We sell grippers and fixtures to small automation shops under our own label, and a contract maker builds them. Our customers lift flat steel parts from above with small robots and hoists, and hold parts in welding jigs. They need a round holding electromagnet that grips while it is powered and lets go when the current stops. They screw it to a flat steel bracket and wire it straight into the screw terminals of a 12 V control box. Parts arrive painted or scaled, and the air carries oil mist and grinding dust.

We will sell it as a 50 kg magnet, which is its breakaway force on thick, ground steel. The load that we tell people to lift is far lower. The magnet hangs on a robot's wrist, so its size and mass count against the robot's own payload.

| Need | Target or limit |
|---|---|
| Breakaway, thick ground steel | 490 N |
| Working payload, lifted from above | 10 kg |
| Hold through 0.3 mm of paint and scale, coil hot | at least twice the payload |
| Supply | 12 V DC, 8.8 W nominal at 20 °C |
| Duty at 40 °C ambient | continuous on steelwork, half the time in free air |
| Body | at most 55 mm across, 30 mm high |
| Lead exit, not counting the leads | at most 10 mm beyond the body's side |
| Mass | at most 400 g |
| Mounting | one central M6 screw, reaching 6 to 12 mm into a flat back |
| Leads | at least 200 mm free, ends ready for screw terminals |
| Pull on one lead | 50 N without loss of contact |
| Room for our marking | 25 × 12 mm, readable when mounted |
| Volume | 20,000 a year |
| Factory cost | at most €6 |

## Design

Two loads matter. The steel must carry enough flux for 490 N on a good plate, and the coil must drive enough flux across 0.3 mm of paint for twice 10 kg, which is 196 N. The second load turns out to size the coil.

**Sharing a 50 mm circle between steel and copper**

I choose a pot: a centre pole, a ring coil round it and a rim outside, all closed by a base. A horseshoe core would also pull with two poles, but its coil would sit in the open among swarf and knocks. The pot's rim is both second pole and armour.

Filling the whole 55 × 30 mm envelope is tempting. I settle on 50 × 27 mm, at an estimated 325 g. Scaled to the full envelope, that becomes 325 × (55² × 30)/(50² × 27) = 437 g, over the limit.

The pole is 23 mm and the rim is 2.5 mm thick, with a 45 mm bore. After the edge breaks, the pole has 387 mm² of face and the rim 267 mm². From F = Φ²/2μ₀ × (1/A₁ + 1/A₂), 490 N needs 0.44 mWb. That is 1.2 T in the rim's wall, also where the lead hole cuts it, and 1.65 T in the last half millimetre at its lip. A 2 mm rim would bring the lip to just over 2 T, where low-carbon steel takes many more ampere-turns. The base is 6 mm thick, just over half the pole's radius, so where it meets the pole its section is π × 23 × 6 = 433 mm², a little more than the pole's own 415 mm².

The pot could be a tube, a disc and a pole screwed together. A joint open by only 0.05 mm at the pole's foot would cost 1.06 T/μ₀ × 0.05 mm = 42 ampere-turns, almost a tenth of what the hot coil has. So it is one piece. Turned from solid bar it would start at 416 g and end at 218 g. At 20,000 a year and a €6 aim I have it cold extruded in C10C instead, with 0.5 mm radii in the groove's corners for the punch. It is annealed for permeability and easy release, then drilled and tapped. Pole and rim are faced in one cut so that they lie in one plane, and nickel plating keeps rust off.

The M6 thread needs more depth than the base has, so it runs up into the pole's root: 12 mm of full thread, with the drill's full diameter ending at 15.5 mm. The pole keeps 387 mm² round it, at 1.1 T. The screw sees 490 N/20.1 mm² = 24 MPa. The rim's share of the pull, about 290 N at a 12 mm lever, bends the base at roughly 8 MPa. Magnetism sizes this steel, not strength.

**What the wire decides**

At 12 V, 8.8 W means 16.4 Ω. With a fixed voltage, the ampere-turns depend on the wire's section and the length of a turn; the number of turns only sets the power. I take 0.335 mm copper, 0.37 mm over the enamel, in 24 layers of 32.5 turns. That is 780 turns of 107 mm, or 84 m. It draws 0.73 A and gives 570 ampere-turns cold, 450 at 90 °C.

Now the paint. For 196 N across 0.3 mm the two gaps need about 420 ampere-turns, which leaves 30 for the steel. The next thinner wire, 0.315 mm, gives 398 hot at the same length of turn and fails. The next thicker, 0.355 mm, needs about 134 mm² of winding section at the same resistance; the bobbin offers 12.5 × 9.2 = 115 mm², so the body would have to grow.

The bobbin is moulded in glass-filled PBT, which stands the coil's 90 °C. It melts near 225 °C, about where the solder does, so the joints at the pins must be made quickly. Its flanges are 43.6 mm across, leaving a 0.7 mm ring at the rim where resin runs down and air comes up. Black epoxy fills the groove, keeps oil out and carries heat to the steel. Its surface is 1.5 mm below the poles in mid groove, so it never holds a workpiece off.

In free air, the hot coil's 6.9 W over 82 cm² of surface at 10 W/m²K would raise the body by 84 K, to 124 °C on a 40 °C day. The leads' PVC is good for 105 °C. At half duty the rise halves and the coil settles near 90 °C. Continuous duty therefore depends on the bracket as a heat sink.

**Getting two leads out without handwork**

Leads through the back would foul the bracket, so they leave through a 7 mm radial hole, 7.5 mm above the back. The usual route is to splice them to the magnet wire and thread them out as the coil goes down. That is slow handwork, and a tug ends in 0.335 mm wire.

Instead the bobbin stands on a 3.5 mm skirt, and two bought solder-cup pins lie in the room under its lower flange, pointing at the hole. The layers are even in number, so start and finish both come out at that flange. Each crosses it in its own slot and wraps three times round a pin. A peg under the bobbin drops into the pot's floor and turns the pins to the lead hole. Each lead then goes straight into its cup. A 1.2 mm soldering tip fits above it, reaching 3.0 mm from the hole's axis against a radius of 3.5 mm.

The solder grips π × 0.75 × 3 = 7.1 mm² of strand surface, about 140 N at 20 MPa. The strands of a 24 AWG lead would bear only about 50 N, which leaves no margin, so the leads are 22 AWG and bear about 50 × 0.326/0.205 = 80 N. A nitrile sleeve with two bores plugs the hole for the pour and eases the leads' bend outside.

The order follows from this. Press in the pins, wind, solder the wraps and tape the coil. Lower it down the pole, still without leads. Solder the leads through the hole, push the sleeve home along them, and test, because nothing can be repaired later. Pour the resin face up, cure it, clean the poles and stick on the label. Service means undoing one screw and two leads and fitting a new magnet.

**Against the brief**

- **Breakaway, 490 N:** to be tested. At a 0.1 mm gap the air needs about 220 of the 450 hot ampere-turns.
- **Payload, 10 kg:** a fifth of the rated breakaway; it rests on that test.
- **Twice the payload through 0.3 mm:** to be tested. About 420 of 450 ampere-turns go into the gaps, so the margin is thin. If it falls short, the winding space and the pot must grow for the 0.355 mm wire.
- **Supply:** met by calculation, 12 V and 8.8 W. The control box must have a fuse and a freewheel diode, since the magnet has neither.
- **Duty:** to be tested, both on steelwork and in free air.
- **Body:** met, 50.1 mm across the label and 27 mm high.
- **Lead exit:** met, 8 mm to the sleeve's end; the leads need room to bend beyond it.
- **Mass:** met by estimate, 325 g.
- **Mounting:** met for screws reaching 6 to 12 mm in.
- **Leads:** met, 250 mm long with over 240 mm outside. Tinned ends would miss the need, because solder creeps under a clamping screw until the contact loosens, so each free end has a 7 mm ferrule crimped on unsoldered strands.
- **Lead pull, 50 N:** to be tested. By calculation the strands bear about 80 N and the solder about 140 N.
- **Marking:** met, a 30 × 15 mm label on the side, roughly opposite the leads.
- **Release and oil mist:** to be tested, release with light parts above all. Nothing keeps grinding dust off the poles, and what clings there adds to the gap, so the instructions must have them wiped before each lift.
- **Volume and cost:** the processes suit 20,000 a year. The €6 is not costed, and needs prices for the pieces and the assembly before release; the extruded pot, the moulded bobbin and the straight-in leads serve it.

Some weaknesses stay. On 3 mm sheet the full flux would need 2.0 T under the pole's edge, so thin parts hold less. Pull tests on painted sheet must set a least thickness for the 10 kg. In welding jigs, the hot coil leaves the leads' PVC only 15 K, so a least distance from the weld is also still to be found. Sideways, only friction holds: about 100 N at a coefficient of 0.2, and through the paint only 0.2 × 196 = 39 N, less than a 10 kg part weighs. Where parts are tilted or swung, the bracket or jig needs a stop that takes the side load. A power cut drops the load, and no stop circuit can prevent that. Unless a fence keeps people away from the load, lifting needs a battery that keeps up the control box and its full 12 V, with an alarm, and a stop circuit that leaves the magnet on. This must stand as a condition for lifting in the instructions packed with each magnet, which are still to be written. Battery, alarm and stop circuit belong to the customer's control box and come on top of the €6.

design.py (build123d, millimetres) builds the pieces and their assembly, and ends with product, the parts list, where each made piece names the folder of its shop programs. Its other words: bodies: what moves as one, the first standing still; joins: how the copies of a body hold; joints: a tree, each at 0 in the pose drawn; cables: drawn only; order: each copy with the way it comes from, and how far; show: about six seconds of the product at work; part_of: the larger machine; in_place: wound, tied or threaded where it sits; yearly: how many are made in a year; spec: the ratings, loads, sizes and flows of such a product; tools: tool points with their payload; tolerances: datums, sizes and fits that matter, by piece.

FILE: design.py
"""Round holding electromagnet 12 V DC, 8.8 W, 490 N. It stands on its back, pole face up."""
import functools
import math

from build123d import *


holding_force = 490  # N, breakaway from a thick, ground steel plate: sold as 50 kg
lift_factor = 5  # breakaway over working load, for paint, scale, thin sheet and acceleration
working_kg = round(holding_force / lift_factor / 9.81)
lead_pull = 50  # N; a lead's own strands bear about 80

# Pot: rim, base and centre pole in one piece, so that no joint lies in the flux path
pot_d = 50
pot_h = 27
rim_bore = 45
pole_d = 23
base_t = 6  # half the pole's radius, so that the base carries the pole's flux
floor_r = 0.5  # the extrusion punch's corners
outer_break = 0.5
pole_break = 0.4
bore_break = 0.2
thread_d = 6  # mounting thread M6 x 1 (ISO 261) in the back
thread_pitch = 1
thread_depth = 12  # full thread: a host's screw may reach 6 to 12 in
tap_lead = 1.5 * thread_pitch  # the tap's chamfered tip goes this much deeper
tap_drill_d = thread_d - thread_pitch
tap_drill_depth = 15.5  # to the end of the full diameter
thread_sink_d = 6.6
drill_angle = 118
lead_hole_d = 7  # radial, toward +y; wide enough for a soldering tip beside the leads
lead_z = 7.5  # the lead hole, the terminals and the leads lie in one line at this height
lead_hole_depth = 2.8  # to the end of the full diameter, just through the wall
lead_sink_d = 8
peg_y = 14.2  # the bobbin's peg and its hole in the floor turn the terminals to the lead hole
peg_hole_d = 2.5
peg_hole_depth = 2.3  # to the end of the full diameter
peg_sink_d = 3.1

# Bobbin: it stands on its barrel, with the terminals in the room under its lower flange
bobbin_bore = 23.4  # at the waist where the core pins meet; 0.18 of play on the plated pole at worst
bore_draft = 0.5
bore_lead_in = 0.3  # also clears the pole's root radius
barrel_d = 25.2
flange_d = 43.6  # resin runs down and air up through the ring of 0.7 that this leaves
flange_t = 1  # the upper flange, at the barrel
lower_flange_t = 1.2  # at the barrel; it has draft on both faces
flange_draft = 1
flange_root_r = 0.2
skirt_h = 3.5  # the barrel below the lower flange: the winder's needle passes round the terminals here
coil_w = 12.5  # between the flanges
block_w = 8  # the terminal block, at its front
block_front = 15.5
block_core_w = 1  # the block is cored out between the terminals
socket_d = 1  # the terminals' holes
socket_tolerance = 0.03  # either way: until the pour, only this fit holds a terminal
socket_lead_in = 0.3
tail_slot_w = 1.4  # at the lower flange's rim: each wire end crosses under the layers in a slot of its own
tail_slot_draft = 1
peg_d = 2.3
peg_length = 2
peg_lead_in = 0.5
coil_seat = skirt_h + lower_flange_t
bobbin_h = coil_seat + coil_w + flange_t
flange_taper = (flange_d - barrel_d) / 2 * math.tan(math.radians(flange_draft))
bore_mouth_r = bobbin_bore / 2 + bobbin_h / 2 * math.tan(math.radians(bore_draft))

# Terminals: solder-cup pins. A winding end is wrapped round the shank, and a lead is soldered into the cup, so that
# a tug on the lead ends in the pin, the block and the resin, and never reaches the magnet wire.
terminal_x = 2  # either side of the lead hole's axis
terminal_length = 9
knurl_d = 1.1  # over the crests; pressed to the floor of its socket
knurl_length = 3
knurl_lead_in = 0.3
shank_d = 1
cup_d = 1.9
cup_length = 3.5
cup_bore = 1.1
cup_depth = 3  # 7.1 mm2 of solder round the strands: 140 N at 20 MPa
cup_lead_in = 0.3
solder_fillet = 0.4  # from the cup's mouth to the lead's insulation
terminal_y = block_front - knurl_length
cup_mouth_y = terminal_y + terminal_length

# Winding: 780 turns, 84 m of class 155 enamelled copper, 16.4 ohms; 0.73 A and 570 ampere-turns at 12 V, 450 when hot.
# Hot, on a 10 mm plate, it pulls about 790 N across a gap of 0.05, 630 N across 0.1, 390 N across 0.2 and 220 N
# across 0.3; on 3 mm sheet, 390 N across 0.1.
# Duty at 40 C: continuous when bolted to steelwork, 50 % in free air; the coil then reaches about 90 C.
wire_d = 0.35  # the nearest plain stock to the magnet wire, whose copper is 0.335 (IEC 60317 grade 1)
enamelled_d = 0.37  # the magnet wire over its enamel, which sets the turns' spacing
layers = 24  # an even number, so that start and finish both lie at the slotted flange
layer_turns = 32  # and half a turn to climb to the next layer
tail_bend_r = 0.5
tail_z = -0.8  # the wire ends lie in their slots this far below the coil
wrap_turns = 3  # round each terminal's shank
solder_gap = 0.05  # a wrap springs open this much a side, and the solder fills it
wrap_y = block_front + 0.8  # the turn next to the block
tape_t = 0.1  # two turns of polyester tape
coil_r = barrel_d / 2 + layers * enamelled_d
coil_z = base_t + coil_seat
first_layer_r = barrel_d / 2 + enamelled_d / 2
last_layer_r = coil_r - enamelled_d / 2
wrap_r = (shank_d + enamelled_d) / 2 + solder_gap
wrap_start = wrap_y - enamelled_d / 2
wrap_w = (wrap_turns + 1) * enamelled_d
wrap_z = lead_z - coil_z
tail_x = terminal_x + wrap_r

# Leads
lead_d = 1.4  # 22 AWG stranded copper in thin-wall blue PVC, 105 C
strand_d = 0.75  # the conductor, tinned only at the end that goes into the cup
ferrule_d = 1.1  # bare ferrule for 0.34 mm2, crimped on the unsoldered strands of each free end
ferrule_length = 7
jacket_y = cup_mouth_y + solder_fillet

# Exit sleeve: a two-hole rubber grommet that shuts the lead hole for the pour, with a tail to ease each lead's bend
plug_d = 7.4  # as moulded; the lead hole squeezes it by 0.4
plug_length = (pot_d - rim_bore) / 2
plug_lead_in = 0.5
collar_d = 9.5  # stops on the pot's wall
collar_t = 1.5
sleeve_d = 3  # each tail, at its root
sleeve_draft = 0.5
exit_sleeve_out = 8  # length outside the pot
throat_d = 1.3  # in the plug: 0.1 tight on the lead
exit_sleeve_bore = 1.5  # in collar and tails
sleeve_lead_in = 0.3

# Potting: the resin climbs the steel on both sides of the groove
resin_low = 1.5  # below the pole face, in mid groove
resin_at_rim = 0.5  # below the pole face
resin_at_pole = 0.9
meniscus_w = 2.5

# Label, blank
label_w = 30
label_h = 15
label_t = 0.1
label_corner_r = 2
label_z = 14
label_angle = 10  # from the front, toward the right

BOTTOM = (Align.CENTER, Align.CENTER, Align.MIN)
OUTWARD = (-90, 0, 0)  # turns a piece's z along the lead hole, to +y
sides = (-terminal_x, terminal_x)
lead_hole_plane = Plane((0, pot_d / 2, lead_z), x_dir=(1, 0, 0), z_dir=(0, 0, -1))  # its y runs into the pot
lead_hole_axis = Axis(lead_hole_plane.origin, lead_hole_plane.y_dir)


def circles(shape, radius, z):
    """The circular edges of that radius at that height."""
    return [e for e in shape.edges().filter_by(GeomType.CIRCLE)
            if abs(e.radius - radius) < 1e-3 and abs(e.arc_center.Z - z) < 1e-3]


def point_height(d):
    return d / 2 / math.tan(math.radians(drill_angle / 2))


def drilled_section(d, depth, sink_d):
    """Half section of a drilled hole with its point and a 90 degree countersink: radius, depth."""
    return [(0, 0), (sink_d / 2, 0), (d / 2, (sink_d - d) / 2), (d / 2, depth), (0, depth + point_height(d))]


@functools.cache
def make_pot():
    with BuildPart() as pot:
        Cylinder(pot_d / 2, pot_h, align=BOTTOM)
        # Coil groove
        with BuildSketch(Plane.XY.offset(base_t)):
            Circle(rim_bore / 2)
            Circle(pole_d / 2, mode=Mode.SUBTRACT)
        extrude(amount=pot_h - base_t, mode=Mode.SUBTRACT)
        fillet(circles(pot, rim_bore / 2, base_t) + circles(pot, pole_d / 2, base_t), floor_r)
        # Edge breaks
        chamfer(circles(pot, pot_d / 2, 0) + circles(pot, pot_d / 2, pot_h), outer_break)
        chamfer(circles(pot, rim_bore / 2, pot_h), bore_break)
        chamfer(circles(pot, pole_d / 2, pot_h), pole_break)
        # Blind M6 mounting thread, up into the pole's root
        with BuildSketch(Plane.XZ):
            Polygon(*drilled_section(tap_drill_d, tap_drill_depth, thread_sink_d), align=None)
        revolve(axis=Axis.Z, mode=Mode.SUBTRACT)
        Cylinder(thread_d / 2, thread_depth + tap_lead, align=BOTTOM, mode=Mode.SUBTRACT)
        # Lead hole
        with BuildSketch(lead_hole_plane):
            Polygon(*drilled_section(lead_hole_d, lead_hole_depth, lead_sink_d), align=None)
        revolve(axis=lead_hole_axis, mode=Mode.SUBTRACT)
        # Hole for the bobbin's peg
        floor = Plane((0, peg_y, base_t), x_dir=(1, 0, 0), z_dir=(0, 1, 0))
        with BuildSketch(floor):
            Polygon(*drilled_section(peg_hole_d, peg_hole_depth, peg_sink_d), align=None)
        revolve(axis=Axis(floor.origin, floor.y_dir), mode=Mode.SUBTRACT)
    return pot.part


@functools.cache
def make_bobbin():
    barrel, rim, coil_top = barrel_d / 2, flange_d / 2, coil_seat + coil_w
    with BuildPart() as bobbin:
        # Barrel and flanges: the bore has draft toward both ends, the flanges toward their rims
        with BuildSketch(Plane.XZ) as section:
            with BuildLine():
                Polyline((bobbin_bore / 2, bobbin_h / 2), (bore_mouth_r, 0), (barrel, 0), (barrel, skirt_h),
                         (rim, skirt_h + flange_taper), (rim, coil_seat - flange_taper), (barrel, coil_seat),
                         (barrel, coil_top), (rim, coil_top + flange_taper), (rim, bobbin_h),
                         (bore_mouth_r, bobbin_h), close=True)
            make_face()
            fillet([v for v in section.vertices() if abs(v.X - barrel) < 1e-3 and v.Y > 1e-3], flange_root_r)
            chamfer([v for v in section.vertices() if abs(v.X - bore_mouth_r) < 1e-3], bore_lead_in)
        revolve(axis=Axis.Z)
        # Terminal block, with draft toward its front
        with BuildSketch():
            root_w = block_w + 2 * block_front * math.tan(math.radians(flange_draft))
            Trapezoid(root_w, block_front, 90 - flange_draft, align=(Align.CENTER, Align.MIN))
            Circle(barrel - flange_root_r, mode=Mode.SUBTRACT)
        extrude(amount=skirt_h + lower_flange_t / 2)
        # Its two sockets, and the core between them
        with BuildSketch(Plane.XZ.offset(-block_front)):
            with Locations(*[(x, lead_z - base_t) for x in sides]):
                Circle(socket_d / 2)
            with Locations((0, skirt_h)):
                Rectangle(block_core_w, skirt_h - flange_t, align=(Align.CENTER, Align.MAX))
        extrude(amount=knurl_length, mode=Mode.SUBTRACT)
        mouths = [e for e in circles(bobbin, socket_d / 2, lead_z - base_t) if abs(e.arc_center.Y - block_front) < 1e-3]
        chamfer(mouths, socket_lead_in)
        # Slots for the wire ends
        with BuildSketch(Plane.XY.offset(skirt_h)):
            with Locations((-tail_x, rim), (tail_x, rim)):
                Trapezoid(tail_slot_w, rim, 90 - tail_slot_draft, rotation=180, align=(Align.CENTER, Align.MIN))
            Circle(barrel, mode=Mode.SUBTRACT)
        extrude(amount=2 * lower_flange_t, mode=Mode.SUBTRACT)
        # Peg
        with BuildSketch():
            with Locations((0, peg_y)):
                Circle(peg_d / 2)
        extrude(amount=-peg_length)
        chamfer(circles(bobbin, peg_d / 2, -peg_length), peg_lead_in)
    return bobbin.part


@functools.cache
def make_terminal():
    """Along z, from the knurled end to the cup's mouth."""
    shoulder, cup_floor = terminal_length - cup_length, terminal_length - cup_depth
    with BuildPart() as terminal:
        with BuildSketch(Plane.XZ):
            Polygon((0, 0), (knurl_d / 2 - knurl_lead_in / 2, 0), (knurl_d / 2, knurl_lead_in),
                    (knurl_d / 2, knurl_length), (shank_d / 2, knurl_length), (shank_d / 2, shoulder),
                    (cup_d / 2, shoulder), (cup_d / 2, terminal_length), (cup_bore / 2 + cup_lead_in, terminal_length),
                    (cup_bore / 2, terminal_length - cup_lead_in), (cup_bore / 2, cup_floor), (0, cup_floor), align=None)
        revolve(axis=Axis.Z)
    return terminal.part


@functools.cache
def make_winding():
    """The start (-x) and the finish (+x) drop out of the layers, run along their slots and end round the terminals."""
    with BuildPart() as winding:
        # The turns, drawn as one ring
        with BuildSketch(Plane.XZ) as section:
            with Locations((barrel_d / 2, 0)):
                Rectangle(coil_r - barrel_d / 2, coil_w, align=Align.MIN)
            fillet(section.vertices().group_by(Axis.X)[0], flange_root_r)
        revolve(axis=Axis.Z)
        for x, layer_r in ((-tail_x, first_layer_r), (tail_x, last_layer_r - wire_d / 4)):
            y = math.sqrt(layer_r ** 2 - x ** 2)
            with BuildLine() as tail:
                FilletPolyline((x, wrap_y, wrap_z), (x, wrap_y, tail_z), (x, y, tail_z), (x, y, wire_d), radius=tail_bend_r)
            with BuildSketch(Plane((x, wrap_y, wrap_z))):
                Circle(wire_d / 2)
            sweep(path=tail.wire())
        # The soldered wraps, each drawn as one ring
        with BuildSketch(Plane.XZ.offset(-wrap_start)):
            with Locations(*[(x, wrap_z) for x in sides]):
                Circle(wrap_r + enamelled_d / 2)
                Circle(wrap_r - enamelled_d / 2, mode=Mode.SUBTRACT)
        extrude(amount=-wrap_w)
    return winding.part


@functools.cache
def make_coil_tape():
    with BuildPart() as tape:
        with BuildSketch():
            Circle(coil_r + tape_t)
            Circle(coil_r, mode=Mode.SUBTRACT)
        extrude(amount=coil_w)
    return tape.part


@functools.cache
def make_solder_joint():
    """The lead's stripped end and the solder that fills the cup round it; z = 0 is the cup's mouth."""
    with BuildPart() as joint:
        with BuildSketch(Plane.XZ):
            Polygon((0, -cup_depth), (cup_bore / 2, -cup_depth), (cup_bore / 2, -cup_lead_in),
                    (cup_bore / 2 + cup_lead_in, 0), (strand_d / 2, solder_fillet), (0, solder_fillet), align=None)
        revolve(axis=Axis.Z)
    return joint.part


@functools.cache
def make_exit_sleeve():
    """Along z; z = 0 is the collar's seat on the pot."""
    throat, bore = throat_d / 2, exit_sleeve_bore / 2
    with BuildPart() as sleeve:
        # Plug and collar
        with BuildSketch():
            Circle(plug_d / 2)
        extrude(amount=-plug_length)
        chamfer(circles(sleeve, plug_d / 2, -plug_length), plug_lead_in)
        Cylinder(collar_d / 2, collar_t, align=BOTTOM)
        fillet(circles(sleeve, collar_d / 2, collar_t), collar_t / 3)
        # Tails
        with BuildSketch(Plane.XY.offset(collar_t)):
            with Locations(*[(x, 0) for x in sides]):
                Circle(sleeve_d / 2)
        extrude(amount=exit_sleeve_out - collar_t, taper=sleeve_draft)
        # Bores: a funnel at the tail's end, the loose part, a cone, and the throat that seals
        for x in sides:
            with BuildSketch(Plane.XZ):
                with Locations((x, 0)):
                    Polygon((0, -plug_length), (throat, -plug_length), (throat, 0), (bore, collar_t),
                            (bore, exit_sleeve_out - sleeve_lead_in), (bore + sleeve_lead_in, exit_sleeve_out),
                            (0, exit_sleeve_out), align=None)
            revolve(axis=Axis((x, 0, 0), (0, 0, 1)), mode=Mode.SUBTRACT)
    return sleeve.part


@functools.cache
def make_potting():
    """The cured resin: all that the coil and its terminals leave free of the groove, up to the exit sleeve's plug."""
    inner, outer = pole_d / 2, rim_bore / 2
    low, at_pole, at_rim = pot_h - resin_low, pot_h - resin_at_pole, pot_h - resin_at_rim
    bobbin, winding, terminal, joint = make_bobbin(), make_winding(), make_terminal(), make_solder_joint()
    with BuildPart() as resin:
        with BuildSketch(Plane.XZ) as section:
            with BuildLine():
                Polyline((inner, at_pole), (inner, base_t), (outer, base_t), (outer, at_rim))
                TangentArc((outer - meniscus_w, low), (outer, at_rim), tangent=(1, 0))
                Line((outer - meniscus_w, low), (inner + meniscus_w, low))
                TangentArc((inner + meniscus_w, low), (inner, at_pole), tangent=(-1, 0))
            make_face()
            fillet(section.vertices().group_by(Axis.Y)[0], floor_r)
        revolve(axis=Axis.Z)
        # The inner end of the lead hole
        with BuildSketch(lead_hole_plane):
            Polygon((0, plug_length), (lead_hole_d / 2, plug_length), (lead_hole_d / 2, lead_hole_depth),
                    (0, lead_hole_depth + point_height(lead_hole_d)), align=None)
        revolve(axis=lead_hole_axis)
        # Room of the taped coil; the resin also creeps between the turns, into the bore and round the peg
        with Locations((0, 0, base_t)):
            Cylinder(barrel_d / 2, bobbin_h, align=BOTTOM, mode=Mode.SUBTRACT)
            add(bobbin, mode=Mode.SUBTRACT)
        with Locations((0, 0, coil_z)):
            add(winding, mode=Mode.SUBTRACT)
            Cylinder(coil_r + tape_t, coil_w, align=BOTTOM, mode=Mode.SUBTRACT)
        # Room of the terminals and leads
        for x in sides:
            with Locations(Location((x, terminal_y, lead_z), OUTWARD)):
                Cylinder(socket_d / 2, knurl_length, align=BOTTOM, mode=Mode.SUBTRACT)
                add(terminal, mode=Mode.SUBTRACT)
            with Locations(Location((x, wrap_start, lead_z), OUTWARD)):
                Cylinder(wrap_r, wrap_w, align=BOTTOM, mode=Mode.SUBTRACT)
            with Locations(Location((x, cup_mouth_y, lead_z), OUTWARD)):
                add(joint, mode=Mode.SUBTRACT)
            with Locations(Location((x, jacket_y, lead_z), OUTWARD)):
                Cylinder(lead_d / 2, plug_length, align=BOTTOM, mode=Mode.SUBTRACT)
    return resin.part


@functools.cache
def make_label():
    """As it lies on the pot: bent round the z axis, facing -y."""
    mid_r = pot_d / 2 + label_t / 2
    half = math.degrees(label_w / 2 / mid_r)
    with BuildPart() as label:
        with BuildSketch(Plane.XZ.rotated((0, 0, -90 - half))):
            with Locations((mid_r, 0)):
                Rectangle(label_t, label_h)
        revolve(axis=Axis.Z, revolution_arc=2 * half)
        fillet([e for e in label.edges().filter_by(GeomType.LINE) if e.length < 2 * label_t], label_corner_r)
    return label.part


if __name__ == "__main__":
    assembly = Compound(children=[
        Location() * make_pot(),  # Pot-1
        Location((0, 0, base_t)) * make_bobbin(),  # Bobbin-1
        *[Location((x, terminal_y, lead_z), OUTWARD) * make_terminal() for x in sides],  # Terminal
        Location((0, 0, coil_z)) * make_winding(),  # Winding-1
        Location((0, 0, coil_z)) * make_coil_tape(),  # Coil tape-1
        *[Location((x, cup_mouth_y, lead_z), OUTWARD) * make_solder_joint() for x in sides],  # Solder joint
        Location((0, pot_d / 2, lead_z), OUTWARD) * make_exit_sleeve(),  # Exit sleeve-1
        Location() * make_potting(),  # Potting-1
        Location((0, 0, label_z), (0, 0, label_angle)) * make_label(),  # Label-1
    ])

lying = lead_d / 2
start_run = [(-5, 48, 9.5), (-15.5, 55, 10), (-27.5, 59.5, 8.5), (-36, 63.5, 4.5), (-45, 64.5, lying),
             (-52.5, 67.5, lying), (-60, 77, lying), (-67, 85, lying)]
finish_run = [(-3, 50, 8), (-15.5, 58, 8), (-27.5, 60, 6), (-35.5, 60.5, 3.2), (-45, 62, 2.7), (-53, 72, 1.6),
              (-61, 85, lying), (-68.5, 95, lying)]
# The rest of each lead's 250 mm, to its ferrule
start_rest = [(-82, 95, lying), (-100, 86, lying), (-104, 58, lying), (-95, 22, lying), (-92, -20, lying)]
finish_rest = [(-85, 106, lying), (-106, 93, lying), (-111, 62, lying), (-104, 28, lying), (-102, 2, lying)]


def lead(x, run):
    """From the solder joint straight out through the sleeve, and along the run."""
    out = (0, 1, 0)
    mouth = (x, pot_d / 2 + exit_sleeve_out, lead_z)
    way = [((x, jacket_y, lead_z), out), (mouth, out)]
    for before, point, after in zip([mouth, *run], run, [*run[1:], run[-1]]):
        heading = Vector(after) - Vector(before)
        if point[2] == lying:
            heading.Z = 0
        way.append((point, tuple(heading.normalized())))
    return [["magnet", point, heading] for point, heading in way]


def ferrule(way):
    body, point, heading = way[-1]
    return [way[-1], [body, tuple(Vector(point) + Vector(heading) * ferrule_length), heading]]


leads = [lead(-terminal_x, start_run + start_rest), lead(terminal_x, finish_run + finish_rest)]

product = {
    "name": "Round holding electromagnet 12 V",
    "yearly": 20000,
    "pieces": {
        "Pot": {"folder": "pot", "material": "cold-heading steel C10C", "finish": "nickel"},
        "Bobbin": {"folder": "bobbin", "material": "PBT-GF30", "finish": "white plastic"},
        "Winding": {"folder": "winding", "material": "copper", "finish": "copper"},
        # Self-adhesive film, flat until it is pressed onto the pot; its adhesive isn't drawn
        "Label": {"folder": "label", "material": "PET", "finish": "white plastic"},
        "Exit sleeve": {"folder": "exit_sleeve", "material": "rubber NBR", "finish": "black rubber"},
        "Terminal": {"bought": "solder-cup terminal pin 1 x 9 for 22 AWG, knurled press-in tail, tinned brass, 3 A",
                     "material": "brass", "finish": "tin"},
        "Coil tape": {"bought": "polyester insulating tape 12.5 x 0.05, class B", "material": "PET", "finish": "yellow plastic"},
        # Only the solder is bought; the joint holds the lead's strands too
        "Solder joint": {"bought": "lead-free solder Sn99.3Cu0.7", "material": "tin", "finish": "tin"},
        "Potting": {"bought": "two-part black epoxy potting resin, class F", "material": "epoxy", "finish": "#0c0c0c gloss plastic"},
    },
    "bodies": {"magnet": []},
    "joins": [
        ["Terminal-1", "Bobbin-1", "press"],
        ["Terminal-2", "Bobbin-1", "press"],
        ["Winding-1", "Bobbin-1", "linked"],
        ["Winding-1", "Terminal-1", "solder"],
        ["Winding-1", "Terminal-2", "solder"],
        ["Coil tape-1", "Winding-1", "glue"],
        ["Solder joint-1", "Terminal-1", "solder"],
        ["Solder joint-2", "Terminal-2", "solder"],
        ["Exit sleeve-1", "Pot-1", "press"],
        ["Potting-1", "Pot-1", "glue"],
        ["Potting-1", "Bobbin-1", "glue"],
        ["Potting-1", "Winding-1", "glue"],
        ["Potting-1", "Terminal-1", "glue"],
        ["Potting-1", "Terminal-2", "glue"],
        ["Potting-1", "Exit sleeve-1", "glue"],
        ["Label-1", "Pot-1", "glue"],
    ],
    "tolerances": {"Bobbin": {"features": [
        {"at": [x, terminal_y + knurl_length / 2, lead_z - base_t], "d": socket_d, "size": [-socket_tolerance, socket_tolerance]}
        for x in sides]}},
    "joints": [],  # nothing moves: the coil is the only actuator, and it works through its field
    "part_of": "handling robot or hoist, as its gripper",
    # Supply: one rail, 12 V DC and 0.73 A, from the host's relay or MOSFET; fuse, freewheel diode, stop circuit and,
    # for lifting without a fence, battery and alarm are the host's. Lead 1, terminal 1, the winding's start; its finish, terminal 2, lead 2. Either polarity.
    "cables": [
        *[{"d": lead_d, "finish": "#24418f plastic", "through": way} for way in leads],
        # The ferrules on the free ends of those same two leads
        *[{"d": ferrule_d, "finish": "tin", "through": ferrule(way)} for way in leads],
    ],
    "order": [
        {"group": "coil", "steps": [
            {"put": ["Bobbin-1"]},
            {"put": ["Terminal-1", "Terminal-2"], "from": [0, 1, 0], "travel": 12},
            # The winder wraps the start, lays the turns and wraps the finish; both wraps are soldered from below
            {"put": ["Winding-1"], "in_place": "wound"},
            {"put": ["Coil tape-1"], "in_place": "wound"},
        ]},
        {"put": ["Pot-1"]},
        # The coil has no leads yet: it goes straight down the pole, and its peg into the floor
        {"put": ["@coil"], "from": [0, 0, 1], "travel": pot_h},
        # One arm puts each lead's tinned end straight through the lead hole into its cup; the other solders it there
        # with a wire-fed tip of 1.2, which passes above the lead
        {"put": ["Solder joint-1", "Solder joint-2"], "from": [0, 1, 0], "travel": 10},
        # The sleeve waits 30 back on the leads; with these held taut, it is pushed home by its collar
        {"put": ["Exit sleeve-1"], "from": [0, 1, 0], "travel": 30},
        {"put": ["Potting-1"], "in_place": "poured"},
        {"put": ["Label-1"], "from": [math.sin(math.radians(label_angle)), -math.cos(math.radians(label_angle)), 0], "travel": 15},
    ],
    "show": [{"move": {}, "seconds": 6}],
    # The payload is the working load of a lift; the 50 kg that the magnet is sold by is its breakaway force, under "loads"
    "tools": [{"on": "Pot-1", "at": [0, 0, pot_h], "payload_kg": working_kg}],
    "spec": {
        "size": [pot_d, None, pot_h], "volts": 12, "watts": 8.8,
        "grams": 325,
        "mates": [["Pot-1", "M6"]],
        "loads": [{"on": "Pot-1", "newtons": holding_force, "way": [0, 0, 1], "at": [0, 0, pot_h]},
                  {"on": "Solder joint-1", "newtons": lead_pull, "way": [0, 1, 0], "at": [-terminal_x, jacket_y, lead_z]}],
    },
}
